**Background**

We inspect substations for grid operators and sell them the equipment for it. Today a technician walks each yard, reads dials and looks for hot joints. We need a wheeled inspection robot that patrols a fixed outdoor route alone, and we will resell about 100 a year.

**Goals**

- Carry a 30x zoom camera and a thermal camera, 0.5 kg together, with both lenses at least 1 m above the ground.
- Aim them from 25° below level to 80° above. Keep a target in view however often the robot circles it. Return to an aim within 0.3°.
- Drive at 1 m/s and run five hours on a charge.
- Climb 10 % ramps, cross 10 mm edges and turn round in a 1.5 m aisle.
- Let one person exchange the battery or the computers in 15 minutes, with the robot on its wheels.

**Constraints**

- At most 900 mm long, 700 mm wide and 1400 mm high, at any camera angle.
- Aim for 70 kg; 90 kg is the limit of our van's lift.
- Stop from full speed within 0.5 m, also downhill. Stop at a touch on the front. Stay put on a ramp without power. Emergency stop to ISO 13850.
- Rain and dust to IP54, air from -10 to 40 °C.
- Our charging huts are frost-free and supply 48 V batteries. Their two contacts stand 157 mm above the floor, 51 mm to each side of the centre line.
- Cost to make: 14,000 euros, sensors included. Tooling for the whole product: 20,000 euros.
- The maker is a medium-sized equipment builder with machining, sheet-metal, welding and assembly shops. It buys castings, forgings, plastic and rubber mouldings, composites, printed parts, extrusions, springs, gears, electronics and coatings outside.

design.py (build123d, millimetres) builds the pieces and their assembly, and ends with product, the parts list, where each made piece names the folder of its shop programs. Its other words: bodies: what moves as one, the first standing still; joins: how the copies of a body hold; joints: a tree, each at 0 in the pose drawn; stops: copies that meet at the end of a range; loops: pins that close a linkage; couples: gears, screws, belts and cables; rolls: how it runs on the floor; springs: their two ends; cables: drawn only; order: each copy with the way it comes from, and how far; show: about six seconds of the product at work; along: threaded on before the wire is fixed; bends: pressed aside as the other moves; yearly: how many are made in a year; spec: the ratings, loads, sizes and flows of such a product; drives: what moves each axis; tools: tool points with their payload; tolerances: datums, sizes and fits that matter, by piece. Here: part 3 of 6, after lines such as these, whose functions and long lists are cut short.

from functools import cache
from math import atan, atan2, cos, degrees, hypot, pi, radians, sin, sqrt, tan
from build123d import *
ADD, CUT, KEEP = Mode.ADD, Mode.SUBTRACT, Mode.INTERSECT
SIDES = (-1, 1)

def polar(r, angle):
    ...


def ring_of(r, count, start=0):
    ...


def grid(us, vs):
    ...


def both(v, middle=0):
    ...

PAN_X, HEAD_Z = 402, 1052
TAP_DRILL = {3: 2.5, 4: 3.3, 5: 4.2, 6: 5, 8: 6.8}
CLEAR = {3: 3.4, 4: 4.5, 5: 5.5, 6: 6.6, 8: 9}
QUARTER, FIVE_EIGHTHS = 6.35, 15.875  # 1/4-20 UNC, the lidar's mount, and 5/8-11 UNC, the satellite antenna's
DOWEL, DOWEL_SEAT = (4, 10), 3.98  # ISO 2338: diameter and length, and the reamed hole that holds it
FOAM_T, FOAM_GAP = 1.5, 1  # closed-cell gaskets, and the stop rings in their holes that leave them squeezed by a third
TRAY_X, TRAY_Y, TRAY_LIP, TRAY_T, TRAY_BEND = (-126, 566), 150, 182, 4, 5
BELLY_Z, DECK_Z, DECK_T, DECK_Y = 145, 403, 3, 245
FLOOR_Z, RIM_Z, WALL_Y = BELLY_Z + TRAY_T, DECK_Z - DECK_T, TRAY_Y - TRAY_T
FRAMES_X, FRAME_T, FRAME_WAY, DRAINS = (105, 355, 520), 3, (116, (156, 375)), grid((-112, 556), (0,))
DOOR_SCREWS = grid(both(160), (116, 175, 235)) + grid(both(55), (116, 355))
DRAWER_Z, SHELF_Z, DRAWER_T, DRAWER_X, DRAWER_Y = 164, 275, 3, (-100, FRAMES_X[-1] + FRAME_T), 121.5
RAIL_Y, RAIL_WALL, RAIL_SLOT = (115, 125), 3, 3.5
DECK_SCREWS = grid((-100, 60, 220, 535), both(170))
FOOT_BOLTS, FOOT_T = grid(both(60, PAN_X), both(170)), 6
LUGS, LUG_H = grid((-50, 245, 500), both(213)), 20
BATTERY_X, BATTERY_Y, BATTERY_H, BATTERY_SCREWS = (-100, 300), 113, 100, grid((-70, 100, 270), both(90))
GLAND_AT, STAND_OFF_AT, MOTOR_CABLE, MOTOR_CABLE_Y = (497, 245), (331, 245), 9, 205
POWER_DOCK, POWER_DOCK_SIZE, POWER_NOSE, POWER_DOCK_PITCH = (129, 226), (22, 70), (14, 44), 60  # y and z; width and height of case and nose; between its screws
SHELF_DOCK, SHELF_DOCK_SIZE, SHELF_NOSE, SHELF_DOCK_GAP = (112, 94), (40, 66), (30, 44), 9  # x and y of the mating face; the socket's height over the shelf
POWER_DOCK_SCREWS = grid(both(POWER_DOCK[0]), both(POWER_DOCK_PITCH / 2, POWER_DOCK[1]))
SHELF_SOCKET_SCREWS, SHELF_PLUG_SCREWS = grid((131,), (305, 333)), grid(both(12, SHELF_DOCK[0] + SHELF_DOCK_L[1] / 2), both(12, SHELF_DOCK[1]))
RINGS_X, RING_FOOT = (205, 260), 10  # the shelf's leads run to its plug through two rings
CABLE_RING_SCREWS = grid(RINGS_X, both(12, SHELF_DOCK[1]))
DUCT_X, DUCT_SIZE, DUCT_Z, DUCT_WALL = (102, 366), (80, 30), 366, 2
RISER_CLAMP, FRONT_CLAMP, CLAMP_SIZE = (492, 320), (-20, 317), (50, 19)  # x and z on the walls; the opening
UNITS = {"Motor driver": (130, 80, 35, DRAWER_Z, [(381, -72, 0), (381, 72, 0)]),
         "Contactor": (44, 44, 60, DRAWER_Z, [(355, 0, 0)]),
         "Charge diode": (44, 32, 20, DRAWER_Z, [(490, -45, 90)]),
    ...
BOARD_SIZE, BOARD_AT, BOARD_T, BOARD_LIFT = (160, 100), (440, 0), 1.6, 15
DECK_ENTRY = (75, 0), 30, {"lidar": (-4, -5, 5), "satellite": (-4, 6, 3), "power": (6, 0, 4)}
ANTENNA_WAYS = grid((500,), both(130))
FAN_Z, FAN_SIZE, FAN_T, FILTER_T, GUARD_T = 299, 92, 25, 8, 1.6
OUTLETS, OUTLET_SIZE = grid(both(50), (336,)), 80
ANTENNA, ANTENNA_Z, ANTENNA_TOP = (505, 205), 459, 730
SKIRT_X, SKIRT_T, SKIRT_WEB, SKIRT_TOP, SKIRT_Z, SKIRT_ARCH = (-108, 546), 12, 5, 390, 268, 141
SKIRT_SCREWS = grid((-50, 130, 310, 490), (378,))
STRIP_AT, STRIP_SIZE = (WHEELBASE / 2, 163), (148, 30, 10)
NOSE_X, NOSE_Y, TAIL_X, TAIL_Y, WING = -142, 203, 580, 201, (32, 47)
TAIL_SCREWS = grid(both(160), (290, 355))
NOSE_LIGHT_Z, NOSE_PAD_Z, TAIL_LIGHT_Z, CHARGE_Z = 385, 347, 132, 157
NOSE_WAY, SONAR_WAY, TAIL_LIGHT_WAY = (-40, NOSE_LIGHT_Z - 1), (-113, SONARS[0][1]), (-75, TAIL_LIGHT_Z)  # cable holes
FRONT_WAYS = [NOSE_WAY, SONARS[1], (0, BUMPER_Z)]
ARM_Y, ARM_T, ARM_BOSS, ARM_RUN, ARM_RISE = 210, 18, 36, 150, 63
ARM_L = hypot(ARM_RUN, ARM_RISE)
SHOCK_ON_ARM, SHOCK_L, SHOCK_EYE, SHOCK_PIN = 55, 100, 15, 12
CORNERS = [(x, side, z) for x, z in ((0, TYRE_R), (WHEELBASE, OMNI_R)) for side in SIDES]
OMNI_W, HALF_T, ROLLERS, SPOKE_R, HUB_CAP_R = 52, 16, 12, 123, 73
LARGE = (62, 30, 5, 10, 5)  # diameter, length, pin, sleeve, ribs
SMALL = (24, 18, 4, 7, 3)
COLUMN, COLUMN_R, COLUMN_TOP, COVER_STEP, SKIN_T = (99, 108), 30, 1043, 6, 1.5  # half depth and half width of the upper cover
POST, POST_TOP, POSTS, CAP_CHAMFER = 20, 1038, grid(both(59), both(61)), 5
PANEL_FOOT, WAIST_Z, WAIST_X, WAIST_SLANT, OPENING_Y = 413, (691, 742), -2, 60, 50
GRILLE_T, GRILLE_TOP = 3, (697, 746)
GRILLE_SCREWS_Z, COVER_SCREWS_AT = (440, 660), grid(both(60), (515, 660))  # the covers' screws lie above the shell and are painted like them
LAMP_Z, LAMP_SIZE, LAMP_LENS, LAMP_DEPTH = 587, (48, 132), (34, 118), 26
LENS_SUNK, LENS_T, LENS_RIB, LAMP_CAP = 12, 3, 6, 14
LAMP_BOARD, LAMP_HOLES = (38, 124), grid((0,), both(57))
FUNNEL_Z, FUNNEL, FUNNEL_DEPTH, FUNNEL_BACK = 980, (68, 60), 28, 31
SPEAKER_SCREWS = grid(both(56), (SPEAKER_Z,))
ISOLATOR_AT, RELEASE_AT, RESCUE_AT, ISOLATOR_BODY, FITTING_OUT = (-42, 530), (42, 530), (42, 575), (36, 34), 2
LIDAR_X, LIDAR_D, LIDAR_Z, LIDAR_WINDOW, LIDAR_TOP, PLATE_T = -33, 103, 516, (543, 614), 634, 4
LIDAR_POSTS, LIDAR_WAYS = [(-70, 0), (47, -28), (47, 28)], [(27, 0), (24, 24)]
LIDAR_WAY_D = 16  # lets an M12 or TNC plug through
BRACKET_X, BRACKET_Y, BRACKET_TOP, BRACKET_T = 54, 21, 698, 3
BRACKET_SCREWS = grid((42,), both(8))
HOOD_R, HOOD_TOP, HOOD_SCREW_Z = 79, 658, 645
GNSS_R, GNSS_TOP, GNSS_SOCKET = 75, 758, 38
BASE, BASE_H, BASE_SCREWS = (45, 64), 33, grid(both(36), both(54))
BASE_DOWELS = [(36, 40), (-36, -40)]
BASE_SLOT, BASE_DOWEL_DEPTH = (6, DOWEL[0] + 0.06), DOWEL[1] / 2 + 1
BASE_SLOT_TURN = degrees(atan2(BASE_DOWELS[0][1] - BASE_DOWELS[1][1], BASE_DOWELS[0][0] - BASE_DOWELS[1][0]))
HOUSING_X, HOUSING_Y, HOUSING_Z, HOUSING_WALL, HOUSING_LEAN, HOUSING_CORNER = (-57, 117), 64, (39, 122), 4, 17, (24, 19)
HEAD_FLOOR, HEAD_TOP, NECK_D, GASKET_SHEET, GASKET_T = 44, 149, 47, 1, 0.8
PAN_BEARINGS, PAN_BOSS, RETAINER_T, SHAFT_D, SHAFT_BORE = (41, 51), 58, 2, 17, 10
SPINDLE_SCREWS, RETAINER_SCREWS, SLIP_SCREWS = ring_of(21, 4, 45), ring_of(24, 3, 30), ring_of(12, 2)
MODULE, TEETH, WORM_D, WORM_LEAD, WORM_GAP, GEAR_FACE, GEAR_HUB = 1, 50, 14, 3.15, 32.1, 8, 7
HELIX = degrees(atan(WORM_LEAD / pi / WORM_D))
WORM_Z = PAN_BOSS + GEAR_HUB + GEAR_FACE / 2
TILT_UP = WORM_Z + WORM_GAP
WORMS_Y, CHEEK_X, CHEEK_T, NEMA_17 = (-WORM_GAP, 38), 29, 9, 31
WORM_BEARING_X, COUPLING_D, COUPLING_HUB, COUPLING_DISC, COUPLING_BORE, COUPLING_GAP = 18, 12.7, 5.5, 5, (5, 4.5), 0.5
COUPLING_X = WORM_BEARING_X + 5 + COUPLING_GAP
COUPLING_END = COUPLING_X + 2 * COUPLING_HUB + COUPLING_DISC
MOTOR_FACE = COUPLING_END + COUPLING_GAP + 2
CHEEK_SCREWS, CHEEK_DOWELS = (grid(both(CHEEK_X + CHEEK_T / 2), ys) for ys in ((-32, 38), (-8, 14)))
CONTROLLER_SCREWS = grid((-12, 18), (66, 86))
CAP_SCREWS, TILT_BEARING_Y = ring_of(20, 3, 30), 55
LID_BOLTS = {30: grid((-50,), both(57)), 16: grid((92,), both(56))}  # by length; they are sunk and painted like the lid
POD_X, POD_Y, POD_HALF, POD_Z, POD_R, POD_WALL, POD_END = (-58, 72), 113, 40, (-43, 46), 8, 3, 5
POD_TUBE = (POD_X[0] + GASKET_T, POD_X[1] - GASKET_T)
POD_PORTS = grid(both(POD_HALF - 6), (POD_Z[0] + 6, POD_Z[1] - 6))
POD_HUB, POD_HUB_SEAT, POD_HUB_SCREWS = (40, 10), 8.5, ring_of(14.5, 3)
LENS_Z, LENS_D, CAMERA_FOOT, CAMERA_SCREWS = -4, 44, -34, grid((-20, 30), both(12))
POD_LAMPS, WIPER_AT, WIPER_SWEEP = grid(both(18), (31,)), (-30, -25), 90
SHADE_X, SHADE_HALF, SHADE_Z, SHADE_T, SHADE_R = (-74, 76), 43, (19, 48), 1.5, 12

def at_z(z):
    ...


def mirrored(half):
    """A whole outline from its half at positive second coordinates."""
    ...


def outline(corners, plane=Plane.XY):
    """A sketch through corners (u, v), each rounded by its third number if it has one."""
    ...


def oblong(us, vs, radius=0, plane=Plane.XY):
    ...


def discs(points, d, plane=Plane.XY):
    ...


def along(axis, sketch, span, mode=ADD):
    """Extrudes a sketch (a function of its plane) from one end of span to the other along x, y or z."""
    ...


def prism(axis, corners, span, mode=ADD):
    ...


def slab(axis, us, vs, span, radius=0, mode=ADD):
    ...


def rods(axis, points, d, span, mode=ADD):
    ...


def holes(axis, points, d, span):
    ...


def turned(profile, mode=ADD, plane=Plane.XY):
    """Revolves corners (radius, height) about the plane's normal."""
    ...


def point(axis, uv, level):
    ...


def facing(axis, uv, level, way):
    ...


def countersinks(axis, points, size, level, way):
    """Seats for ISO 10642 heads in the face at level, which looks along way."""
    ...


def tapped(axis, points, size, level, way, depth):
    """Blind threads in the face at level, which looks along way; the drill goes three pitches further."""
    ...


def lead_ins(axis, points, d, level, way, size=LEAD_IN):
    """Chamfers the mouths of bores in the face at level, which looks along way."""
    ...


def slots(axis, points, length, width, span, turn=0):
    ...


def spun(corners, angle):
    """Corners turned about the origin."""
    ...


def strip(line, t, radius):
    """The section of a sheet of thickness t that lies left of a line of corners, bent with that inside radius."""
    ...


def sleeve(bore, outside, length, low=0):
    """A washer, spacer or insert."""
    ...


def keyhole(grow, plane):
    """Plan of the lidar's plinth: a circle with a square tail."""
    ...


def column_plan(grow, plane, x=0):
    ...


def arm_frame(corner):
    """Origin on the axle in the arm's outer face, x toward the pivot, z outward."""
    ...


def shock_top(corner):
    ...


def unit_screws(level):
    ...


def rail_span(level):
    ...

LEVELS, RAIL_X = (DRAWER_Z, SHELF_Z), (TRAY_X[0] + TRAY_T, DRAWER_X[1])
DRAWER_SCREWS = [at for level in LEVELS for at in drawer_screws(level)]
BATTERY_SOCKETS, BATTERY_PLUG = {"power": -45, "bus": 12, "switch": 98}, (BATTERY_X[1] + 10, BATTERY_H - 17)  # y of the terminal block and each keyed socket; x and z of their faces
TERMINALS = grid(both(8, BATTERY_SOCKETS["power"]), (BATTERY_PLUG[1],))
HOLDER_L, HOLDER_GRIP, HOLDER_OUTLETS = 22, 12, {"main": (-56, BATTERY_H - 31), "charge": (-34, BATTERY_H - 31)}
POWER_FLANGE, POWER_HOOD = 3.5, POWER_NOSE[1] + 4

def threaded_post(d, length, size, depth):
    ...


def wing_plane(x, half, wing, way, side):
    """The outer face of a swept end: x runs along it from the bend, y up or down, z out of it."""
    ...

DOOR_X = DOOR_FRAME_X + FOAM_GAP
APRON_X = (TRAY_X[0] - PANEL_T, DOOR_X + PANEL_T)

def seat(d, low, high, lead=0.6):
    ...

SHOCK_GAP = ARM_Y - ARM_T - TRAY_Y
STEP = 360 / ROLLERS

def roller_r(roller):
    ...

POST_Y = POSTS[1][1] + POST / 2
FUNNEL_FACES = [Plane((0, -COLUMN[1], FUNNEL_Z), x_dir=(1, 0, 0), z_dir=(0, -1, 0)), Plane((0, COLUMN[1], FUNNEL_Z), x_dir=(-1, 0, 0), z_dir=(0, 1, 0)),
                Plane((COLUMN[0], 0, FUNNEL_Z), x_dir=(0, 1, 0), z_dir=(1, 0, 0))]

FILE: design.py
@cache
def make_upper_cover():
    """One sheet rolled round and welded at the back; it stands on the grille and the rear panel."""
    low = WAIST_Z[0] - 8
    with BuildPart() as part:
        along("z", lambda plane: column_plan(0, plane), (low, COLUMN_TOP))
        along("z", lambda plane: column_plan(-SKIN_T, plane), (low, COLUMN_TOP), CUT)
        for way, top in zip(SIDES, GRILLE_TOP):
            slab("x", both(POST_Y + GRILLE_T + 1), (low, top), (0, way * 120), mode=CUT)
        for face in FUNNEL_FACES:
            extrude(oblong(both(FUNNEL[0] / 2 + 0.2), both(FUNNEL[1] / 2 + 0.2), 6.2, face), -SKIN_T, mode=CUT)
    return part.part


CAMERA_HOLES = ring_of(14, 2)


@cache
def make_funnel():
    """A camera's recess; z = 0 is the cover's outer face."""
    (wide, high), deep = (v / 2 for v in FUNNEL), FUNNEL_DEPTH
    with BuildPart() as part:
        slab("z", both(wide), both(high), (-SKIN_T - 0.1, 0), 6)
        slab("z", both(wide + 5), both(high + 5), (-SKIN_T - 3, -SKIN_T - 0.1), 8)
        loft([oblong(both(wide + 5), both(high + 5), 8, at_z(-SKIN_T - 3)), oblong(both(19), both(16), 3, at_z(-FUNNEL_BACK))])
        loft([oblong(both(wide - 2), both(high - 2), 4, at_z(0)), oblong(both(8), both(7), 1, at_z(-deep))], mode=CUT)
        holes("z", [(0, 0)], 12.4, (-FUNNEL_BACK, -deep + 1))
        lead_ins("z", [(0, 0)], 12.4, -FUNNEL_BACK, -1, 2)  # a three-cornered seat for a 1.5 mm O-ring round the lens
        holes("z", CAMERA_HOLES, 4, (-FUNNEL_BACK, 5 - FUNNEL_BACK))
    return part.part


@cache
def make_column_camera():
    with BuildPart() as part:
        slab("z", both(19), both(16), (-BOARD_T, 0), 2)
        slab("z", both(9), both(12), (-10, -BOARD_T), 1)
        turned([(0, 0), (6, 0), (6, 4), (4.5, 4), (0, 4.8)])
        holes("z", CAMERA_HOLES, CLEAR[3], (-BOARD_T, 0))
    return part.part


@cache
def make_lamp_bezel():
    """z = 0 is the cover's outer face; the lenses lie in its mouth and the board on its back."""
    (wide, high), (lens_w, lens_h) = (v / 2 for v in LAMP_SIZE), (v / 2 for v in LAMP_LENS)
    with BuildPart() as part:
        slab("z", both(wide), both(high), (0.1, 1.6), 13)
        slab("z", both(wide - 3), both(high - 3), (-LAMP_DEPTH, 0.1), 10)
        slab("z", both(lens_w + 0.2), both(lens_h + 0.2), (-LENS_SUNK, 1.6), 6.2, CUT)
        slab("z", both(lens_w - 2), both(lens_h - 6.5), (-LAMP_DEPTH, 0), 4, CUT)
        slab("z", both(lens_w + 1), both(LENS_RIB / 2), (5 - LAMP_DEPTH, LENS_T - LENS_SUNK))
        holes("z", LAMP_HOLES, 4, (-LAMP_DEPTH, -LAMP_DEPTH + 6))
    return part.part


@cache
def make_lamp_cap():
    """Shuts the lamp's board in. It is bedded on the bezel in sealant, like the cable in its hole."""
    (wide, high), back = (v / 2 - 2.9 for v in LAMP_SIZE), -LAMP_DEPTH - LAMP_CAP
    with BuildPart() as part:
        slab("z", both(wide + 1.6), both(high + 1.6), (back, 6 - LAMP_DEPTH), 11.7)
        slab("z", both(wide), both(high), (back + 1.6, 0), 10.1, CUT)
        holes("z", [(0, 0)], 4.4, (back, 0))
    return part.part


@cache
def make_lamp_lens():
    wide, high = (v / 2 for v in LAMP_LENS)
    with BuildPart() as part:
        prism("z", [(-wide, LENS_RIB / 2 + 0.2), (wide, LENS_RIB / 2 + 0.2), (wide, high, 6), (-wide, high, 6)], (0, LENS_T))
    return part.part


@cache
def make_lamp_board():
    with BuildPart() as part:
        prism("z", mirrored([(x * LAMP_BOARD[0] / 2, LAMP_BOARD[1] / 2, 9) for x in SIDES]), (0, BOARD_T))
        holes("z", LAMP_HOLES, 3.2, (0, BOARD_T))
    return part.part


@cache
def make_column_cap():
    """Hollow underneath, but for a pad at each corner that joins a post to the pan base."""
    low = POST_TOP - HEAD_Z
    with BuildPart() as pocket:
        along("z", lambda plane: column_plan(-8, plane), (low, -4))
        for x, y in POSTS:
            slab("z", both(22, x / abs(x) * 50), both(20, y / abs(y) * 53), (low, -4), 8, CUT)
    with BuildPart() as part:
        along("z", lambda plane: column_plan(0, plane), (COLUMN_TOP - HEAD_Z, 0))
        chamfer(part.edges().group_by(Axis.Z)[-1], CAP_CHAMFER)
        along("z", lambda plane: column_plan(-SKIN_T - 0.3, plane), (low, COLUMN_TOP - HEAD_Z))
        add(pocket.part, mode=CUT)
        holes("z", [(0, 0)], 36, (low, 0))
        holes("z", POSTS, CLEAR[6], (low, 0))
        holes("z", BASE_SCREWS, 6, (low, 0))
        holes("z", BASE_DOWELS, DOWEL_SEAT, (low, 0))
    return part.part


@cache
def make_stop_button():
    """Mushroom head and contact barrel; z = 0 is the panel's face."""
    with BuildPart() as part:
        turned([(0, -42), (9, -42), (9, -16), (11, -16), (11, 0), (14, 0), (14, 4), (9, 5), (9, 13), (15, 13), (15, 22, 5), (0, 24)])
    return part.part


@cache
def make_panel_fitting():
    """A 19 mm push button, or a socket under its cap."""
    with BuildPart() as part:
        turned([(0, -24), (8, -24), (8, -12), (9.5, -12), (9.5, 0), (11, 0), (10.5, FITTING_OUT), (7.5, FITTING_OUT), (7.5, 1.5), (0, 1.5)])
    return part.part


@cache
def make_isolator():
    """Its key barrel comes through from inside."""
    wide, deep = ISOLATOR_BODY
    with BuildPart() as part:
        slab("z", both(wide / 2), both(wide / 2), (-SKIN_T - deep, -SKIN_T), 4)
        rods("z", [(0, 0)], 22, (-SKIN_T, FITTING_OUT))
        slab("z", both(5), both(1.2), (-12, FITTING_OUT), 0, CUT)
    return part.part


@cache
def make_speaker():
    with BuildPart() as part:
        slab("z", both(63), both(9), (0, 3), 5)
        turned([(38, 0), (42, 0), (42, 4), (20, 18), (20, 24), (0, 24), (0, 12), (12, 12)])
        turned([(0, 0), (38, 0), (12, 12), (0, 12)], CUT)
        holes("z", [(y, 0) for y, _ in SPEAKER_SCREWS], CLEAR[3], (0, 3))
    return part.part


# ---------------------------------------------------------------- lidar and antennas
PLATE_Z, LIDAR_TAIL, TNC_OUT = LIDAR_Z - PLATE_T, 4, 12


@cache
def make_lidar_post():
    return threaded_post(12, PLATE_Z - DECK_Z, 5, 12)


@cache
def make_lidar_plate():
    with BuildPart() as part:
        along("z", lambda plane: keyhole(-4, plane), (PLATE_Z, LIDAR_Z))
        for points, d in ((LIDAR_POSTS, CLEAR[5]), ([(LIDAR_X, 0)], 7), (LIDAR_WAYS, LIDAR_WAY_D), (BRACKET_SCREWS, CLEAR[4])):
            holes("z", points, d, (PLATE_Z, LIDAR_Z))
        countersinks("z", BRACKET_SCREWS, 4, PLATE_Z, -1)
    return part.part


@cache
def make_lidar_base():
    """Its cable leaves by an elbow, straight down through the plate."""
    r, high, elbow = LIDAR_D / 2, LIDAR_WINDOW[0] - LIDAR_Z, LIDAR_WAYS[0][0] - LIDAR_X
    with BuildPart() as part:
        turned([(0, 0), (r - 1, 0), (r - 1, 9), (r, 10), (r, high), (0, high)])
        holes("z", [(0, 0)], QUARTER, (0, 10))
        holes("z", [(LIDAR_POSTS[0][0] - LIDAR_X, 0)], 5.2, (0, 6))
        rods("x", [(0, 18)], 12, (r - 2, elbow))
        rods("z", [(elbow, 0)], 12, (LIDAR_TAIL, 24))
    return part.part


@cache
def make_lidar_window():
    return sleeve(LIDAR_D - 30, LIDAR_D - 3, LIDAR_WINDOW[1] - LIDAR_WINDOW[0])


@cache
def make_lidar_top():
    with BuildPart() as part:
        rods("z", [(0, 0)], LIDAR_D, (0, LIDAR_TOP - LIDAR_WINDOW[1]))
        rods("z", [(0, 0)], LIDAR_D - 30, (-40, 0))
    return part.part


@cache
def make_lidar_hood():
    r, top, low, web = HOOD_R, HOOD_TOP, LIDAR_WINDOW[1], BRACKET_X - BRACKET_T - LIDAR_X
    collar = LIDAR_D / 2 + 0.4
    with BuildPart() as part:
        turned([(collar, low), (collar + 3, low), (collar + 4, LIDAR_TOP), (r, LIDAR_TOP), (r - 4, top, 2), (r - 13, top), (r - 16, top - 5), (0, top - 5), (0, LIDAR_TOP + 0.5), (collar, LIDAR_TOP + 0.5)])
        slab("z", (web - 18, r + 1), both(BRACKET_Y + 1), (low, top), mode=CUT)
        slab("z", (web - 19, web), (-9, 7), (LIDAR_TOP, top - 2))
        slab("y", (collar + 1, collar + 12), (low + 3, LIDAR_TOP + 1), both(6), 3)
        holes("x", [(0, HOOD_SCREW_Z)], 6, (web - 11, web))
    return part.part


@cache
def make_antenna_bracket():
    x, y, top, t, knee = BRACKET_X, BRACKET_Y, BRACKET_TOP, BRACKET_T, 15
    with BuildPart() as part:
        prism("y", strip([(x - 20, LIDAR_Z), (x, LIDAR_Z), (x, top - knee), (x - knee, top), (LIDAR_X - 20, top)], t, t), both(y))
        slab("x", both(y), (LIDAR_Z, top - knee - 6), (x - 20, x), mode=CUT)
        prism("y", strip([(x - 18, LIDAR_Z), (x, LIDAR_Z), (x, top - knee - 6)], t, t), both(y - 6))
        prism("z", strip([(x - 18, -y), (x, -y), (x, y), (x - 18, y)], t, t), (LIDAR_Z + 11, top - knee - 9))
        prism("y", [(x - 5, top - knee - 9), (x - 18, top - knee - 9), (x - 18, top - knee - 29)], both(y), CUT)  # tapered to clear the punch
        slots("x", [(0, HOOD_SCREW_Z - 13)], 42, 5.5, (x - t, x), 90)
        holes("z", BRACKET_SCREWS, CLEAR[4], (LIDAR_Z, LIDAR_Z + t))
        holes("z", [(LIDAR_X, 0)], 16.5, (top - t, top))
        slots("z", [(LIDAR_X + GNSS_SOCKET, 0)], 26, 20, (top - t, top))  # clears the nut of a TNC plug
    return part.part


@cache
def make_satellite_antenna():
    """z = 0 is its foot; a threaded stud and a TNC socket point down."""
    r, high = GNSS_R, GNSS_TOP - BRACKET_TOP
    with BuildPart() as part:
        with BuildSketch(Plane.XZ):
            with BuildLine():
                Polyline((0, high), (0, -22), (FIVE_EIGHTHS / 2, -22), (FIVE_EIGHTHS / 2, 0), (34, 0), (50, 29), (r - 4, 29))
                ThreePointArc((r - 4, 29), (r, 33), (r - 2, 38))
                TangentArc((0, high), (r - 2, 38), tangent=(1, 0))
            make_face()
        revolve(axis=Axis.Z)
        rods("z", [(GNSS_SOCKET, 0)], 12, (0, 29))
        rods("z", [(GNSS_SOCKET, 0)], 11.1, (-TNC_OUT, 0))  # TNC, 7/16-28
    return part.part


@cache
def make_rod_antenna():
    high = ANTENNA_TOP - ANTENNA_Z
    with BuildPart() as part:
        turned([(0, -16), (6, -16), (6, 0), (15, 0), (15, 7, 2), (9, 8), (9, 60), (8, 64), (7.5, high, 5), (0, high)])
    return part.part


@cache
def make_power_button():
    with BuildPart() as part:
        turned([(0, -20), (9.5, -20), (9.5, 0), (15, 0), (18, 0.8), (18, 3.5), (15, 5.5), (13, 5.5), (13, 4.5), (0, 4.5)])
    return part.part


# ---------------------------------------------------------------- pan axis; z runs up from the column's cap
SPINDLE_FLANGE = (10, 16)


@cache
def make_pan_base():
    deep, half = BASE
    with BuildPart() as part:
        slab("z", both(deep), both(half), (0, BASE_H), 6)
        chamfer(part.edges().group_by(Axis.Z)[-1], 3)
        for x, y in BASE_SCREWS:
            slab("z", sorted((x * 0.75, x * 2)), sorted((y * 5 / 6, y * 2)), (6, BASE_H), 6, CUT)
        holes("z", BASE_SCREWS, CLEAR[6], (0, 6))
        holes("z", [(0, 0)], 56, (0, SPINDLE_FLANGE[1]))
        holes("z", [(0, 0)], 28, (0, BASE_H))
        tapped("z", SPINDLE_SCREWS, 4, SPINDLE_FLANGE[1], -1, 9)
        holes("z", BASE_DOWELS[:1], DOWEL[0], (0, BASE_DOWEL_DEPTH))
        slots("z", BASE_DOWELS[1:], *BASE_SLOT, (0, BASE_DOWEL_DEPTH), BASE_SLOT_TURN)
        for side in SIDES:
            slab("z", both(23), both(13, side * 46), (0, BASE_H - 6), 10, CUT)
    return part.part


KEY = (5, 3, 12)  # DIN 6885-3 for a 17 mm shaft: width, height and length
KEY_FLOOR = SHAFT_D / 2 - 1.9


def key_seat(middle):
    slots("x", [(0, middle)], KEY[2], KEY[0] - 0.02, (KEY_FLOOR, SHAFT_D), 90)  # P9


KEY_Z, NUT_Z = WORM_Z - 4, WORM_Z + GEAR_FACE / 2
SPINDLE_TOP = NUT_Z + 7


@cache
def make_pan_spindle():
    """Stands still."""
    low, high = SPINDLE_FLANGE
    with BuildPart() as part:
        turned([(6.5, low), (24.5, low), (25, low + 0.5), (25, high), *seat(27.98, high, PAN_BEARINGS[0]), *seat(24.99, PAN_BEARINGS[0], PAN_BOSS - 0.4), (SHAFT_D / 2 - 0.01, PAN_BOSS - 0.4), (SHAFT_D / 2 - 0.01, NUT_Z - 0.5),
                (7.5, NUT_Z - 0.5), (7.5, NUT_Z + 1.5), *seat(16, NUT_Z + 1.5, SPINDLE_TOP), (SHAFT_BORE / 2, SPINDLE_TOP), (SHAFT_BORE / 2, 38), (6.5, 38)])
        holes("z", SPINDLE_SCREWS, CLEAR[4], SPINDLE_FLANGE)
        tapped("z", SLIP_SCREWS, 3, low, -1, 4.5)
        key_seat(KEY_Z)
    return part.part


@cache
def make_slip_ring():
    """Twelve-way capsule."""
    with BuildPart() as part:
        turned([(0, -2), (15.5, -2), (15.5, 0), (6.25, 0), (6.25, 20), (3.05, 20), (3.05, 18), (5, 18), (5, 2), (0, 2)])
        holes("z", SLIP_SCREWS, CLEAR[3], (-2, 0))
    return part.part


@cache
def make_slip_rotor():
    with BuildPart() as part:
        turned([(0, 2.05), (4.95, 2.05), (4.95, 17.95), (3, 17.95), (3, 25), (0, 25)])
    return part.part


@cache
def make_inner_spacer():
    return sleeve(25.2, 28.4, PAN_BEARINGS[1] - PAN_BEARINGS[0] - 7)


@cache
def make_outer_spacer():
    return sleeve(33, 36.8, PAN_BEARINGS[1] - PAN_BEARINGS[0] - 7)


@cache
def make_bearing_retainer():
    with BuildPart() as part:
        turned([(16.5, 0), (28, 0), (28, RETAINER_T), (16.5, RETAINER_T)])
        holes("z", RETAINER_SCREWS, CLEAR[3], (0, RETAINER_T))
    return part.part


def housing_plan(lean, plane, grow=0):
    """Square in front, with clipped corners at the back, which lean draws forward."""
    (front, rear), (dx, dy), y = HOUSING_X, HOUSING_CORNER, HOUSING_Y + grow
    rear += grow - lean
    return outline(mirrored([(front - grow, y, 6), (rear - dx, y, 8), (rear, y - dy, 8)]), plane)


HOUSING_KNEE, NECK_Z = 109, BASE_H + 1
PAN_SEAT, SEAL_SEAT, CAP_SEAT = 36.99, (35, 4), 31  # for the pan bearings, the lip seal (with its depth) and the bearing caps
WALL_X, WALL_HALF = HOUSING_X[0] + HOUSING_WALL, HOUSING_Y - HOUSING_WALL
HOLLOW_BACK = [(77, WALL_HALF, 8), (94, HOUSING_Y - 18, 8)]
HOLLOW = mirrored([(WALL_X, WALL_HALF - 14, 8), (WALL_X + 14, WALL_HALF, 8), *HOLLOW_BACK])  # its clipped corners take the lid's screws
LID_HOLES, LID_GRIP = [at for points in LID_BOLTS.values() for at in points], 7
LID_Z = HOUSING_Z[1] + FOAM_GAP


@cache
def make_head_housing():
    (low, high), front = HOUSING_Z, HOUSING_X[0]
    with BuildPart() as part:
        loft([housing_plan(HOUSING_LEAN, at_z(low)), housing_plan(0, at_z(HOUSING_KNEE)), housing_plan(0, at_z(high))], ruled=True)
        prism("y", [(front, low), (front + 15, low), (front, low + 15)], both(HOUSING_Y), CUT)
        rods("z", [(0, 0)], NECK_D, (NECK_Z, low))
        prism("z", HOLLOW, (PAN_BOSS, high), CUT)
        prism("z", mirrored([(-43, WALL_HALF, 8), *HOLLOW_BACK]), (HEAD_FLOOR, high), CUT)
        rods("z", [(0, 0)], 56, (HEAD_FLOOR, PAN_BOSS))
        for d, span in ((33, (NECK_Z, PAN_BOSS)), (PAN_SEAT, (PAN_BEARINGS[0], PAN_BOSS)), (SEAL_SEAT[0], (NECK_Z, NECK_Z + SEAL_SEAT[1]))):
            holes("z", [(0, 0)], d, span)
        lead_ins("z", [(0, 0)], PAN_SEAT, PAN_BOSS, 1)
        lead_ins("z", [(0, 0)], SEAL_SEAT[0], NECK_Z, -1)
        tapped("z", RETAINER_SCREWS, 3, PAN_BOSS, 1, 7)
        tapped("z", LID_HOLES, 3, high, 1, LID_GRIP + 1)
        holes("z", CHEEK_SCREWS, CLEAR[4], (low, HEAD_FLOOR))
        holes("z", CHEEK_DOWELS, DOWEL_SEAT, (low, HEAD_FLOOR))
        for side in SIDES:
            span = (side * WALL_HALF, side * HOUSING_Y)
            holes("y", [(0, TILT_UP)], CAP_SEAT, span)
            lead_ins("y", [(0, TILT_UP)], CAP_SEAT, span[1], side)
            holes("y", [(u, TILT_UP + v) for u, v in CAP_SCREWS], 3, span)
    return part.part


@cache
def make_head_gasket():
    with BuildPart() as part:
        along("z", lambda plane: housing_plan(0, plane), (0, FOAM_T))
        prism("z", HOLLOW, (0, FOAM_T), CUT)
        holes("z", LID_HOLES, 6.2, (0, FOAM_T))
    return part.part


def hollow_plan(inset, plane):
    with BuildSketch(plane) as sketch:
        add(outline(HOLLOW))
        offset(amount=-inset)
    return sketch.sketch


def lid_profile(plane):
    front, rear = HOUSING_X
    return outline([(front, LID_Z), (rear, LID_Z), (rear, LID_Z + 3), (70, HEAD_TOP, 110), (front, HEAD_TOP, 8)], plane)


def lid_seat(length):
    """The height of the face under the head of a lid screw of that length."""
    return HOUSING_Z[1] - LID_GRIP + length


def lid_blank():
    """A lip inside the gasket pilots the lid and turns water away."""
    lip = LID_Z - 4
    with BuildPart() as crown:
        along("z", lambda plane: hollow_plan(2.7, plane), (lip, HEAD_TOP - 4))
        slab("z", (WALL_X, 60), both(WALL_HALF - 2.7), (lip, HEAD_TOP - 4), 8, KEEP)
    with BuildPart() as part:
        along("z", lambda plane: housing_plan(0, plane), (LID_Z, HEAD_TOP))
        along("y", lid_profile, both(HOUSING_Y), KEEP)
        along("z", lambda plane: hollow_plan(0.2, plane), (lip, LID_Z))
        along("z", lambda plane: hollow_plan(2.7, plane), (lip, HEAD_TOP - 14), CUT)
        add(crown.part, mode=CUT)
    return part.part

@cache
def make_head_lid():
    with BuildPart() as part:
        add(lid_blank())
        for length, points in LID_BOLTS.items():
            holes("z", points, CLEAR[3], (LID_Z, HEAD_TOP))
            holes("z", points, 6, (lid_seat(length), HEAD_TOP))
    return part.part


# ---------------------------------------------------------------- worm drives
def cheek_dowels(way):
    return [(way * CHEEK_T / 2, y) for _, y in CHEEK_DOWELS[:2]]


def worm_cheek(motors):
    """Carries one end of both worms; two dowels set their distance from the pan wheel. Sketched in y and z; the face x = 0 looks at the wheels."""
    way, top, back, mouth = (1, WORM_Z + 22, MOTOR_FACE - CHEEK_X, WORM_BEARING_X - CHEEK_X) if motors else (-1, WORM_Z + 22, -CHEEK_T, 0)
    centres = [(y, WORM_Z) for y in WORMS_Y]
    with BuildPart() as part:
        slab("x", (WORMS_Y[0] - 21, WORMS_Y[1] + 20), (HEAD_FLOOR, top), (0, back), 3)
        if motors:
            rods("x", centres, 24, (mouth, 0))
        holes("x", centres, 16, (mouth, back))
        holes("x", centres, WORM_SEAT, (mouth, mouth + way * 5))
        lead_ins("x", centres, WORM_SEAT, mouth, -way)
        tapped("z", [(way * CHEEK_T / 2, y) for _, y in CHEEK_SCREWS[:2]], 4, HEAD_FLOOR, -1, 8)
        holes("z", cheek_dowels(way), DOWEL[0], (HEAD_FLOOR, HEAD_FLOOR + DOWEL[1] / 2 + 1))
        if motors:
            holes("x", centres, 22.1, (back - 2.2, back))  # NEMA 17 pilot and holes
            holes("x", [(y + u, z + v) for y, z in centres for u, v in grid(both(NEMA_17 / 2), both(NEMA_17 / 2))], CLEAR[3], (0, back))
        else:
            holes("x", CONTROLLER_SCREWS, 3, (0, back))
    return part.part


@cache
def make_motor_cheek():
    return worm_cheek(True)


@cache
def make_front_cheek():
    return worm_cheek(False)


WORM_HALF, WORM_NECK = 11, (11, 17)  # the neck's diameter and end
WORM_END, SHAFT_FLAT, COUPLING_SET, TENON = COUPLING_X + COUPLING_BORE[1], 2, 2.7, (3, 1.8)  # the flat from the axis, the set screw from the hub's end, the tenon's width and height
WORM_SEAT = 19.02  # H7: the 6800 bearings are pressed on the worm, and slide into the cheeks with retaining compound
WORM_GROOVE, BACKLASH = 0.66, 0.03  # the groove's width at the root, and what the wheel's teeth are thinned by
WORM_SHIM = 0.3  # picked to leave the worm 0.02 of end float at most
KEYWAY = (KEY[0] - 0.01, SHAFT_D / 2 + 1.2)  # DIN 6885-3: width P9, so that the key has no play, and its floor from the axis
WHEEL_SET = -(GEAR_FACE + GEAR_HUB) / 2  # the set screw in the wheel's hub


@cache
def make_worm():
    """One start, right hand. The stub at +z, with its flat, takes the coupling."""
    tip, root, end, flank = WORM_D / 2 + MODULE, WORM_D / 2 - 1.25 * MODULE, CHEEK_X + 5, tan(radians(20))
    collar, journal, stub = [(WORM_NECK[0] / 2, WORM_HALF), (WORM_NECK[0] / 2, WORM_NECK[1]), (6, WORM_NECK[1])], WORM_BEARING_X + 5, COUPLING_BORE[0] - 0.01
    shimmed = [*collar, (6, CHEEK_X - WORM_SHIM), *seat(10.01, CHEEK_X - WORM_SHIM, end, 0.4)]
    driven = [*collar, (6, WORM_BEARING_X), *seat(10.01, WORM_BEARING_X, journal, 0.4), *seat(stub, journal, WORM_END, 0.3)]
    wide = WORM_GROOVE / 2 + (tip + 0.2 - root) * flank
    with BuildPart() as turn:
        section = outline([(root, -WORM_GROOVE / 2), (tip + 0.2, -wide), (tip + 0.2, wide), (root, WORM_GROOVE / 2)], Plane.XZ)
        sweep(section, Edge.make_helix(WORM_LEAD, WORM_LEAD, root), is_frenet=True)
    with BuildPart() as part:
        turned([(0, -end), *[(r, -z) for r, z in reversed(shimmed)], (tip, -WORM_HALF), (tip, WORM_HALF), *driven, (0, WORM_END)])
        for k in range(-4, 4):
            add(turn.part.moved(Location((0, 0, k * WORM_LEAD))), mode=CUT)
        slab("z", (SHAFT_FLAT, stub), both(stub), (journal + 1, WORM_END), mode=CUT)
    return part.part


@cache
def make_coupling_hub():
    """Its blind bore opens at z = 0, and its tenon lies along x, like its set screw."""
    with BuildPart() as part:
        rods("z", [(0, 0)], COUPLING_D, (0, COUPLING_HUB + TENON[1]))
        for side in SIDES:
            slab("z", both(COUPLING_D), sorted((side * TENON[0] / 2, side * COUPLING_D)), (COUPLING_HUB, COUPLING_HUB + TENON[1]), mode=CUT)
        holes("z", [(0, 0)], COUPLING_BORE[0], (0, COUPLING_BORE[1]))
        holes("x", [(0, COUPLING_SET)], 3, (1, COUPLING_D))
    return part.part


@cache
def make_coupling_disc():
    """Slides on both tenons, which takes up 0.2 of offset between motor and worm."""
    wide, deep, r = TENON[0] / 2, TENON[1] + 0.1, COUPLING_D / 2
    with BuildPart() as part:
        rods("z", [(0, 0)], COUPLING_D, (0, COUPLING_DISC))
        slab("z", both(r), both(wide), (0, deep), mode=CUT)
        slab("z", both(wide), both(r), (COUPLING_DISC - deep, COUPLING_DISC), mode=CUT)
    return part.part


def gear_outline(plane, turn):
    """Involute teeth of 20 degrees, one of them on +x."""
    pitch_r = TEETH * MODULE / cos(radians(HELIX)) / 2
    base, involute = pitch_r * cos(radians(20)), lambda a: tan(a) - a
    half = lambda r: degrees(pi / 2 / TEETH - BACKLASH / 2 / pitch_r + involute(radians(20)) - involute(atan(sqrt(max(r * r / base**2 - 1, 0)))))
    radii = (pitch_r - 1.25 * MODULE, pitch_r, pitch_r + MODULE)
    with BuildSketch(plane) as sketch:
        with BuildLine():
            for k in range(TEETH):
                middle = turn + 360 * k / TEETH
                rising, falling = ([polar(r, middle + way * half(r)) for r in radii[::-way]] for way in SIDES)
                ThreePointArc(*rising)
                Line(rising[-1], falling[0])
                ThreePointArc(*falling)
                Line(falling[-1], polar(radii[0], middle + 360 / TEETH - half(radii[0])))
        make_face()
    return sketch.sketch


@cache
def make_worm_wheel():
    """z = 0 is the middle of its teeth; the hub points to -z. A nut clamps it on the pan spindle, a set screw on the tilt shaft's flat."""
    face = GEAR_FACE / 2
    twist = degrees(face * tan(radians(HELIX)) / (TEETH * MODULE / 2))
    with BuildPart() as part:
        loft([gear_outline(at_z(way * face), way * twist) for way in SIDES], ruled=True)
        rods("z", [(0, 0)], 28, (-face - GEAR_HUB, -face))
        holes("z", [(0, 0)], SHAFT_D, (-face - GEAR_HUB, face))
        lead_ins("z", [(0, 0)], SHAFT_D, face, 1)
        lead_ins("z", [(0, 0)], SHAFT_D, -face - GEAR_HUB, -1)
        slab("z", (0, KEYWAY[1]), both(KEYWAY[0] / 2), (-face - GEAR_HUB, face), mode=CUT)
        holes("x", [(0, WHEEL_SET)], 4, (0, -14))
    return part.part


@cache
def make_stepper():
    """NEMA 17, 34 long, with an absolute encoder on its back that counts its turns, so that no axis needs a home switch; z = 0 is its face."""
    with BuildPart() as part:
        prism("z", [p for k in range(4) for p in spun([(21, -17), (21, 17)], 90 * k)], (-34, 0))
        rods("z", [(0, 0)], 22, (0, 2))
        rods("z", [(0, 0)], 30, (-42, -34))
        holes("z", [(0, 0)], 5.1, (-25, 2))
        holes("z", grid(both(NEMA_17 / 2), both(NEMA_17 / 2)), 3, (-4.5, 0))
    return part.part


@cache
def make_stepper_shaft():
    tip = MOTOR_FACE - COUPLING_END + COUPLING_BORE[1]
    with BuildPart() as part:
        rods("z", [(0, 0)], 4.99, (-24, tip))
        slab("z", (SHAFT_FLAT, 3), both(3), (tip - COUPLING_BORE[1], tip), mode=CUT)
    return part.part


@cache
def make_head_controller():
    """Two stepper drivers and the wiper's on a supply input of their own, a 12 V converter and an Ethernet switch; sketched in y and z."""
    with BuildPart() as part:
        slab("x", (-34, 40), (61, 106), (-BOARD_T, 0), 2)
        slab("x", (-30, 36), (93, 103), (-7, -BOARD_T))
        slab("x", (-4, 10), (69, 83), (-3.5, -BOARD_T))
        holes("x", CONTROLLER_SCREWS, CLEAR[3], (-BOARD_T, 0))
    return part.part


# ---------------------------------------------------------------- tilt axis
HUB_Y = POD_Y - POD_HALF + POD_WALL
SHAFT_END = HUB_Y + POD_HUB_SEAT
GEAR_SEAT, CABLE_SLOT = WORMS_Y[1] - GEAR_FACE / 2, (30, 9)
TILT_KEY_Y, WHEEL_FLAT = WORMS_Y[1] + 3.5, SHAFT_D / 2 - 0.6


@cache
def make_tilt_shaft():
    """Along z, with +x pointing down in the head. Hollow for the cameras' cables."""
    r, end = SHAFT_D / 2 - 0.005, SHAFT_END
    with BuildPart() as part:
        turned([(SHAFT_BORE / 2, -end), (r - 0.6, -end), (r, 0.6 - end), (r, -TILT_BEARING_Y), (10, -TILT_BEARING_Y), (10, GEAR_SEAT), *seat(2 * r, GEAR_SEAT, end), (SHAFT_BORE / 2, end)])
        key_seat(TILT_KEY_Y)
        slab("x", both(r), both(3.5, WORMS_Y[1] - WHEEL_SET), (-SHAFT_D, -WHEEL_FLAT), mode=CUT)
        slots("x", [(0, 0)], *CABLE_SLOT, (0, 10), 90)
        for side in SIDES:
            slab("x", (SHAFT_D / 2 - 1, SHAFT_D), sorted((side * (HUB_Y + 2.5), side * end)), both(r), mode=CUT)
    return part.part


@cache
def make_tilt_spacer():
    return sleeve(SHAFT_D + 0.2, 19.6, TILT_BEARING_Y - WORMS_Y[1] - GEAR_FACE / 2 - GEAR_HUB)


CAP_GROOVE = (-3.1, -0.9, 28.7)  # from, to and floor diameter, for a 1.5 mm cord
TILT_SEAT = 25.99  # a light press for the 6803 bearings


@cache
def make_bearing_cap():
    """Holds a 6803 bearing and a lip seal."""
    low, r, (near, far, floor) = TILT_BEARING_Y - HOUSING_Y, CAP_SEAT / 2 - 0.02, CAP_GROOVE
    with BuildPart() as part:
        turned([(13.4, low), (15, low), (r, low + 0.5), (r, near), (floor / 2, near), (floor / 2, far), (r, far), (r, 0), (24.5, 0),
                (24.5, 2.6), (9.5, 2.6), (9.5, 1), (12, 1), (12, low + 5), (TILT_SEAT / 2, low + 5), (TILT_SEAT / 2, low + 0.4)])
        holes("z", CAP_SCREWS, CLEAR[3], (0, 2.6))
        countersinks("z", CAP_SCREWS, 3, 2.6, 1)
    return part.part


def pod_outline(plane, grow=0):
    return oblong(both(POD_HALF + grow), (POD_Z[0] - grow, POD_Z[1] + grow), POD_R + grow, plane)


def pod_section(plane, side):
    """The pods' extrusion: screw ports in the corners, two rails for the camera, two under the sunshade and one that sets its flange."""
    with BuildSketch(plane) as sketch:
        add(pod_outline(Plane.XY))
        add(pod_outline(Plane.XY, -POD_WALL), mode=CUT)
        add(discs(POD_PORTS, 8.4))
        for y in (p[1] for p in CAMERA_SCREWS[:2]):
            add(oblong(both(4, y), (POD_Z[0] + 1, CAMERA_FOOT)))
            add(oblong(both(6, 2 * y), (POD_Z[1] - 1, SHADE_Z[1])))
        add(oblong(sorted((side * (POD_HALF - 1), side * (SHADE_HALF - SHADE_T))), both(3, SHADE_Z[0] + 7)))
        add(discs(POD_PORTS, TAP_DRILL[3]), mode=CUT)
    return sketch.sketch


def pod_tube(side):
    wall = (-side * POD_HALF, -side * (POD_HALF - POD_WALL))
    with BuildPart() as part:
        along("x", lambda plane: pod_section(plane, side), POD_TUBE)
        holes("x", POD_PORTS, 3, (POD_TUBE[0], POD_TUBE[0] + 9))
        holes("x", POD_PORTS, 3, (POD_TUBE[1] - 9, POD_TUBE[1]))
        holes("y", [(0, 0)], SHAFT_D + 0.5, wall)
        holes("y", POD_HUB_SCREWS, CLEAR[3], wall)
        countersinks("y", POD_HUB_SCREWS, 3, wall[0], -side)
        holes("z", CAMERA_SCREWS, CLEAR[3], (POD_Z[0], CAMERA_FOOT))
        countersinks("z", CAMERA_SCREWS, 3, POD_Z[0], -1)
    return part.part


@cache
def make_left_pod():
    return pod_tube(-1)


@cache
def make_right_pod():
    return pod_tube(1)


@cache
def make_pod_gasket():
    with BuildPart() as part:
        along("z", pod_outline, (0, GASKET_SHEET))
        along("z", lambda plane: pod_outline(plane, -POD_WALL), (0, GASKET_SHEET), CUT)
        rods("z", POD_PORTS, 8.4, (0, GASKET_SHEET))
        holes("z", POD_PORTS, 3.2, (0, GASKET_SHEET))
    return part.part


@cache
def make_pod_hub():
    """Bedded on the pod's wall in sealant, with an O-ring on the shaft. Its lip stops on the shaft's end, and its set screw, on -x, bears on the flat."""
    (d, high), bore, gland, deep = POD_HUB, SHAFT_D / 2, 9.65, 2.1
    with BuildPart() as part:
        turned([(gland, 0), (d / 2 - 0.5, 0), *seat(d, 0.5, high, 0.5), (7.5, high), (7, high - 0.5), (7, POD_HUB_SEAT), (bore, POD_HUB_SEAT), (bore, deep), (gland, deep)])
        holes("z", POD_HUB_SCREWS, 3, (0, high))
        holes("x", [(0, high / 2)], 5, (0, -d / 2))
    return part.part


def pod_end(way):
    """An end plate, sketched in y and z; x = 0 lies on the tube and it looks along way."""
    along("x", pod_outline, (0, way * POD_END))
    holes("x", POD_PORTS, CLEAR[3], (0, way * POD_END))
    countersinks("x", POD_PORTS, 3, way * POD_END, way)


@cache
def make_pod_back():
    with BuildPart() as part:
        pod_end(1)
    return part.part


def pod_window():
    holes("x", [(0, LENS_Z)], LENS_D - 6, (0, -POD_END))
    holes("x", [(0, LENS_Z)], LENS_D + 0.2, (2 - POD_END, -POD_END))


@cache
def make_thermal_front():
    with BuildPart() as part:
        pod_end(-1)
        pod_window()
    return part.part


@cache
def make_zoom_front():
    with BuildPart() as part:
        pod_end(-1)
        pod_window()
        holes("x", POD_LAMPS, 14, (0, -POD_END))
        holes("x", [WIPER_AT], 6, (0, -POD_END))
    return part.part


@cache
def make_window():
    with BuildPart() as part:
        rods("z", [(0, 0)], LENS_D, (0, 2))
    return part.part


@cache
def make_sunshade():
    """Its one flange hangs on the pod's outer side, at +y; x = 0 is its middle."""
    (low, under), y = SHADE_Z, SHADE_HALF
    with BuildPart() as part:
        prism("x", strip([(y, low), (y, under + SHADE_T), (-POD_HALF, under + SHADE_T)], SHADE_T, SHADE_R), both((SHADE_X[1] - SHADE_X[0]) / 2))
    return part.part


def camera_body(half, high, span):
    slab("x", both(half), (CAMERA_FOOT, LENS_Z + high), span, 2)
    holes("z", CAMERA_SCREWS, 3, (CAMERA_FOOT, CAMERA_FOOT + 6))


@cache
def make_zoom_camera():
    with BuildPart() as part:
        camera_body(22, 26, (-32, 48))
        rods("x", [(0, LENS_Z)], 40, (POD_X[0] + 2, -32))
    return part.part


@cache
def make_thermal_camera():
    """Lens, core and board stack on a foot."""
    with BuildPart() as part:
        camera_body(18, -24, (-26, 36))
        slab("x", both(20), (LENS_Z - 25, LENS_Z + 20), (-8, 14), 3)
        rods("x", [(0, LENS_Z)], 32, (-30, 36))
        for x in (18, 26, 34):
            slab("x", both(19), both(19, LENS_Z), (x, x + 2))
        rods("x", [(0, LENS_Z)], 40, (POD_X[0] + 2, -30))
    return part.part


@cache
def make_pod_lamp():
    with BuildPart() as part:
        turned([(0, -18), (6.95, -18), (6.95, 0), (0, 0)])
    return part.part


@cache
def make_wiper_motor():
    """A servo: the angle sensor on its output shaft ends the sweep and parks the arm. z = 0 is its shoulder."""
    with BuildPart() as part:
        turned([(0, -34), (5, -34), (5, 0), (3, 0), (3, POD_END), (1.55, POD_END), (1.55, -8), (0, -8)])
    return part.part


@cache
def make_wiper_shaft():
    with BuildPart() as part:
        rods("z", [(0, 0)], 3, (-7.5, POD_END + 7))
        slab("z", (1.1, 2), both(2), (POD_END + 1.8, POD_END + 7), mode=CUT)
    return part.part


@cache
def make_wiper():
    """The arm lies along +x; z = 0 is the front plate."""
    with BuildPart() as part:
        rods("z", [(0, 0)], 10, (1.8, 7))
        slab("z", (0, 66), both(2), (4, 7), 1)
        slab("z", (13, 64), both(3), (2, 9), 1)
        holes("z", [(0, 0)], 2.96, (1.8, 7))
        slab("z", (1.1, 2), both(2), (1.8, 7))  # the bore's flat
    return part.part


@cache
def make_wiper_blade():
    """Its lip presses on the window."""
    with BuildPart() as part:
        slab("z", (14, 58), both(0.6), (-0.2, 2))
    return part.part


# ---------------------------------------------------------------- where the copies lie
def on(axis, points, level, way):
    """Places on a face at level, with their own +z along way."""
    return [facing(axis, uv, level, way).location for uv in points]


def up(level, points=((0, 0),)):
    return [Pos(u, v, level) for u, v in points]


def down(level, points=((0, 0),)):
    return [Pos(u, v, level) * Rot(180, 0, 0) for u, v in points]


def each(frames, places):
    return [frame * place for frame in frames for place in places]


def frame(origin, x, z):
    return Plane(origin, x_dir=x, z_dir=z).location


def flanks(points, y, way=1):
    """The same places on the left and on the right side, facing outward or inward."""
    return [place for side in SIDES for place in on("y", points, side * y, side * way)]


def rollers(roller, start):
    return each(OMNIS, [Rot(0, 0, start + k * STEP) * Pos(roller_r(roller), 0, OMNI_W) * Rot(90, 0, 0) for k in range(ROLLERS)])


HERE, PIVOT = [Location()], [(ARM_L, 0)]
ARMS = [arm_frame(corner).location for corner in CORNERS]
HUBS = [frame((x, side * ARM_Y, z), (0, 0, -1), (0, side, 0)) for x, side, z in CORNERS]
MOTORS, DRIVES, OMNIS = ARMS[:2], HUBS[:2], HUBS[2:]
SHOCK_Y = TRAY_Y + SHOCK_GAP / 2
SHOCKS = [Pos(shock_top(c)[0], c[1] * SHOCK_Y, shock_top(c)[1] - SHOCK_L) for c in CORNERS]
LOWER_PINS = each(ARMS, down(-ARM_T, [(SHOCK_ON_ARM, 0)]))
UPPER_PINS = [on("y", [shock_top(c)], c[1] * TRAY_Y, c[1])[0] for c in CORNERS]
LARGE_ROLLERS, SMALL_ROLLERS = rollers(LARGE, 0), rollers(SMALL, STEP / 2)
MAST, HEAD, TILT = [Pos(PAN_X, 0, 0)], [Pos(PAN_X, 0, HEAD_Z)], [Pos(PAN_X, 0, HEAD_Z + TILT_UP)]
LUG_PLACES = [Pos(x, y, DECK_Z) * Rot(0, 0, 180 * (y < 0)) for x, y in LUGS]
STRIPS = [frame((STRIP_AT[0], side * (DECK_Y + SKIRT_T), STRIP_AT[1]), (1, 0, 0), (0, side, 0)) for side in SIDES]
CHARGER = [frame((APRON_X[1], 0, CHARGE_Z), (0, 1, 0), (1, 0, 0))]
WINGS = [wing_plane(NOSE_X, NOSE_Y, WING, -1, side).location for side in SIDES]
SLOT_SCREWS = each(MAST, [on("y", [(way * POSTS[2][0], z)], side * (POST_Y + GRILLE_T), side)[0] for way in SIDES for side in SIDES for z in GRILLE_SCREWS_Z])
COVER_SCREWS_ON = [on("x", [p], PAN_X + way * (COLUMN[0] + COVER_STEP), way)[0] for p in COVER_SCREWS_AT for way in SIDES]
LAMPS = [frame((PAN_X, side * (COLUMN[1] + COVER_STEP), LAMP_Z), (-side, 0, 0), (0, side, 0)) for side in SIDES]
FUNNELS = each(MAST, [face.location for face in FUNNEL_FACES])
PANEL_IN = COLUMN[0] - GRILLE_T
RELEASES = each(MAST, on("y", [RELEASE_AT, RESCUE_AT], COLUMN[1] + COVER_STEP, 1))
ISOLATOR = each(MAST, [frame(point("y", ISOLATOR_AT, COLUMN[1] + COVER_STEP), (0, 0, -1), (0, 1, 0))])
FAN_MOUNT = [frame((DOOR_X, 0, FAN_Z), (0, 1, 0), (-1, 0, 0))]
SPINDLE = each(HEAD, [Rot(0, 0, -90)])
WORMS = each(HEAD, [frame((0, y, WORM_Z), toward, (1, 0, 0)) for y, toward in zip(WORMS_Y, ((0, 1, 0), (0, 0, 1)))])
STEPPERS = each(WORMS, down(MOTOR_FACE))
COUPLING_HUBS = each(WORMS, [Pos(0, 0, COUPLING_X), Pos(0, 0, COUPLING_END) * Rot(180, 0, 90)])
SHAFT = each(TILT, [frame((0, 0, 0), (0, 0, -1), (0, 1, 0))])
CAPS = each(TILT, [frame((0, side * HOUSING_Y, 0), (-side, 0, 0), (0, side, 0)) for side in SIDES])
PODS = each(TILT, [Pos(0, side * POD_Y, 0) for side in SIDES])
POD_HUBS = each(TILT, [frame((0, side * HUB_Y, 0), (1, 0, 0), (0, side, 0)) for side in SIDES])
POD_FACE = POD_X[0] - POD_END
WIPER = each(PODS[:1], [frame((POD_X[0], *WIPER_AT), (0, 0, 1), (-1, 0, 0))])
RODS = up(ANTENNA_Z, grid(ANTENNA[:1], both(ANTENNA[1])))

AT = {
    **{name: [Pos(x, y, unit[3]) * Rot(0, 0, turn) for x, y, turn in unit[4]] for name, unit in UNITS.items()},
    # chassis
    "Tray": HERE,
    "Lip nut": down(RIM_Z - TRAY_T, DECK_SCREWS + FOOT_BOLTS),
    "Front bulkhead": [Pos(TRAY_X[0], 0, 0)],
    "Outlet mat": [frame((TRAY_X[0] + TRAY_T, y, z), (0, 1, 0), (1, 0, 0)) for y, z in OUTLETS],
    "Middle bulkhead": [Pos(x, 0, 0) for x in FRAMES_X],
    "Drawer nut": on("x", DRAWER_SCREWS, FRAMES_X[-1], -1),
    "Drawer rail": [Pos(sum(RAIL_X) / 2, side * sum(RAIL_Y) / 2, sum(rail_span(level)) / 2) * Rot(0, 0, 180 * (side < 0)) for level in LEVELS for side in SIDES],
    "Rear bulkhead": [Pos(TRAY_X[1], 0, 0)],
    "Door nut": on("x", DOOR_SCREWS + TAIL_SCREWS, TRAY_X[1], -1),
    "Grommet": on("x", FRONT_WAYS, TRAY_X[0] + TRAY_T, 1) + flanks([SONAR_WAY], WALL_Y, -1),
    "Gland": flanks([GLAND_AT], TRAY_Y),
    "Gland nut": flanks([GLAND_AT], WALL_Y, -1),
    "Stand-off": [frame(point("y", STAND_OFF_AT, side * TRAY_Y), (1, 0, 0), (0, side, 0)) for side in SIDES],
    "Stand-off screw": flanks([STAND_OFF_AT], WALL_Y, -1),
    "Power socket": [Pos(FRAMES_X[-1], y, POWER_DOCK[1]) for y in both(POWER_DOCK[0])],
    "Power socket screw": on("x", POWER_DOCK_SCREWS, DRAWER_X[1], 1),
    "Shelf socket": up(SHELF_Z, [SHELF_DOCK]),
    "Shelf socket nut": on("x", SHELF_SOCKET_SCREWS, FRAMES_X[0], -1),
    "Shelf socket screw": on("x", SHELF_SOCKET_SCREWS, SHELF_DOCK[0], 1),
    "Duct": [Pos(DUCT_X[0], WALL_Y, DUCT_Z)],
    "Harness clamp": [frame(point("y", at, side * WALL_Y), run, (0, -side, 0)) for at, side, run in ((RISER_CLAMP, -1, (0, 0, 1)), (RISER_CLAMP, 1, (0, 0, 1)), (FRONT_CLAMP, 1, (1, 0, 0)))],
    "Deck": HERE,
    "Deck nut": flanks(SKIRT_SCREWS, DECK_Y - DECK_T, -1),
    "Deck grommet": up(DECK_Z, ANTENNA_WAYS),
    "Deck collar": up(DECK_Z, [DECK_ENTRY[0]]),
    "Deck screw": up(DECK_Z, DECK_SCREWS),
    "Shelf": HERE,
    "Shelf nut": down(SHELF_Z - DRAWER_T, unit_screws(SHELF_Z)),
    "Battery drawer": HERE,
    "Drawer screw": on("x", DRAWER_SCREWS, DRAWER_X[1] + DRAWER_T, 1),
    "Battery": up(DRAWER_Z),
    "Battery screw": down(DRAWER_Z - DRAWER_T, BATTERY_SCREWS),
    "Terminal fuse": up(DRAWER_Z),
    "Terminal screw": each(up(DRAWER_Z), on("x", TERMINALS, BATTERY_PLUG[0] + HOLDER_GRIP, 1)),
    "Power plug": [Pos(DRAWER_X[1] + DRAWER_T, y, POWER_DOCK[1]) for y in both(POWER_DOCK[0])],
    "Power plug screw": on("x", POWER_DOCK_SCREWS, DRAWER_X[1] + DRAWER_T + POWER_FLANGE, 1),
    "Shelf plug": up(SHELF_Z, [SHELF_DOCK]),
    "Cable ring": up(SHELF_Z, grid(RINGS_X, SHELF_DOCK[1:])),
    "Shelf screw": down(SHELF_Z - DRAWER_T, SHELF_PLUG_SCREWS + CABLE_RING_SCREWS),
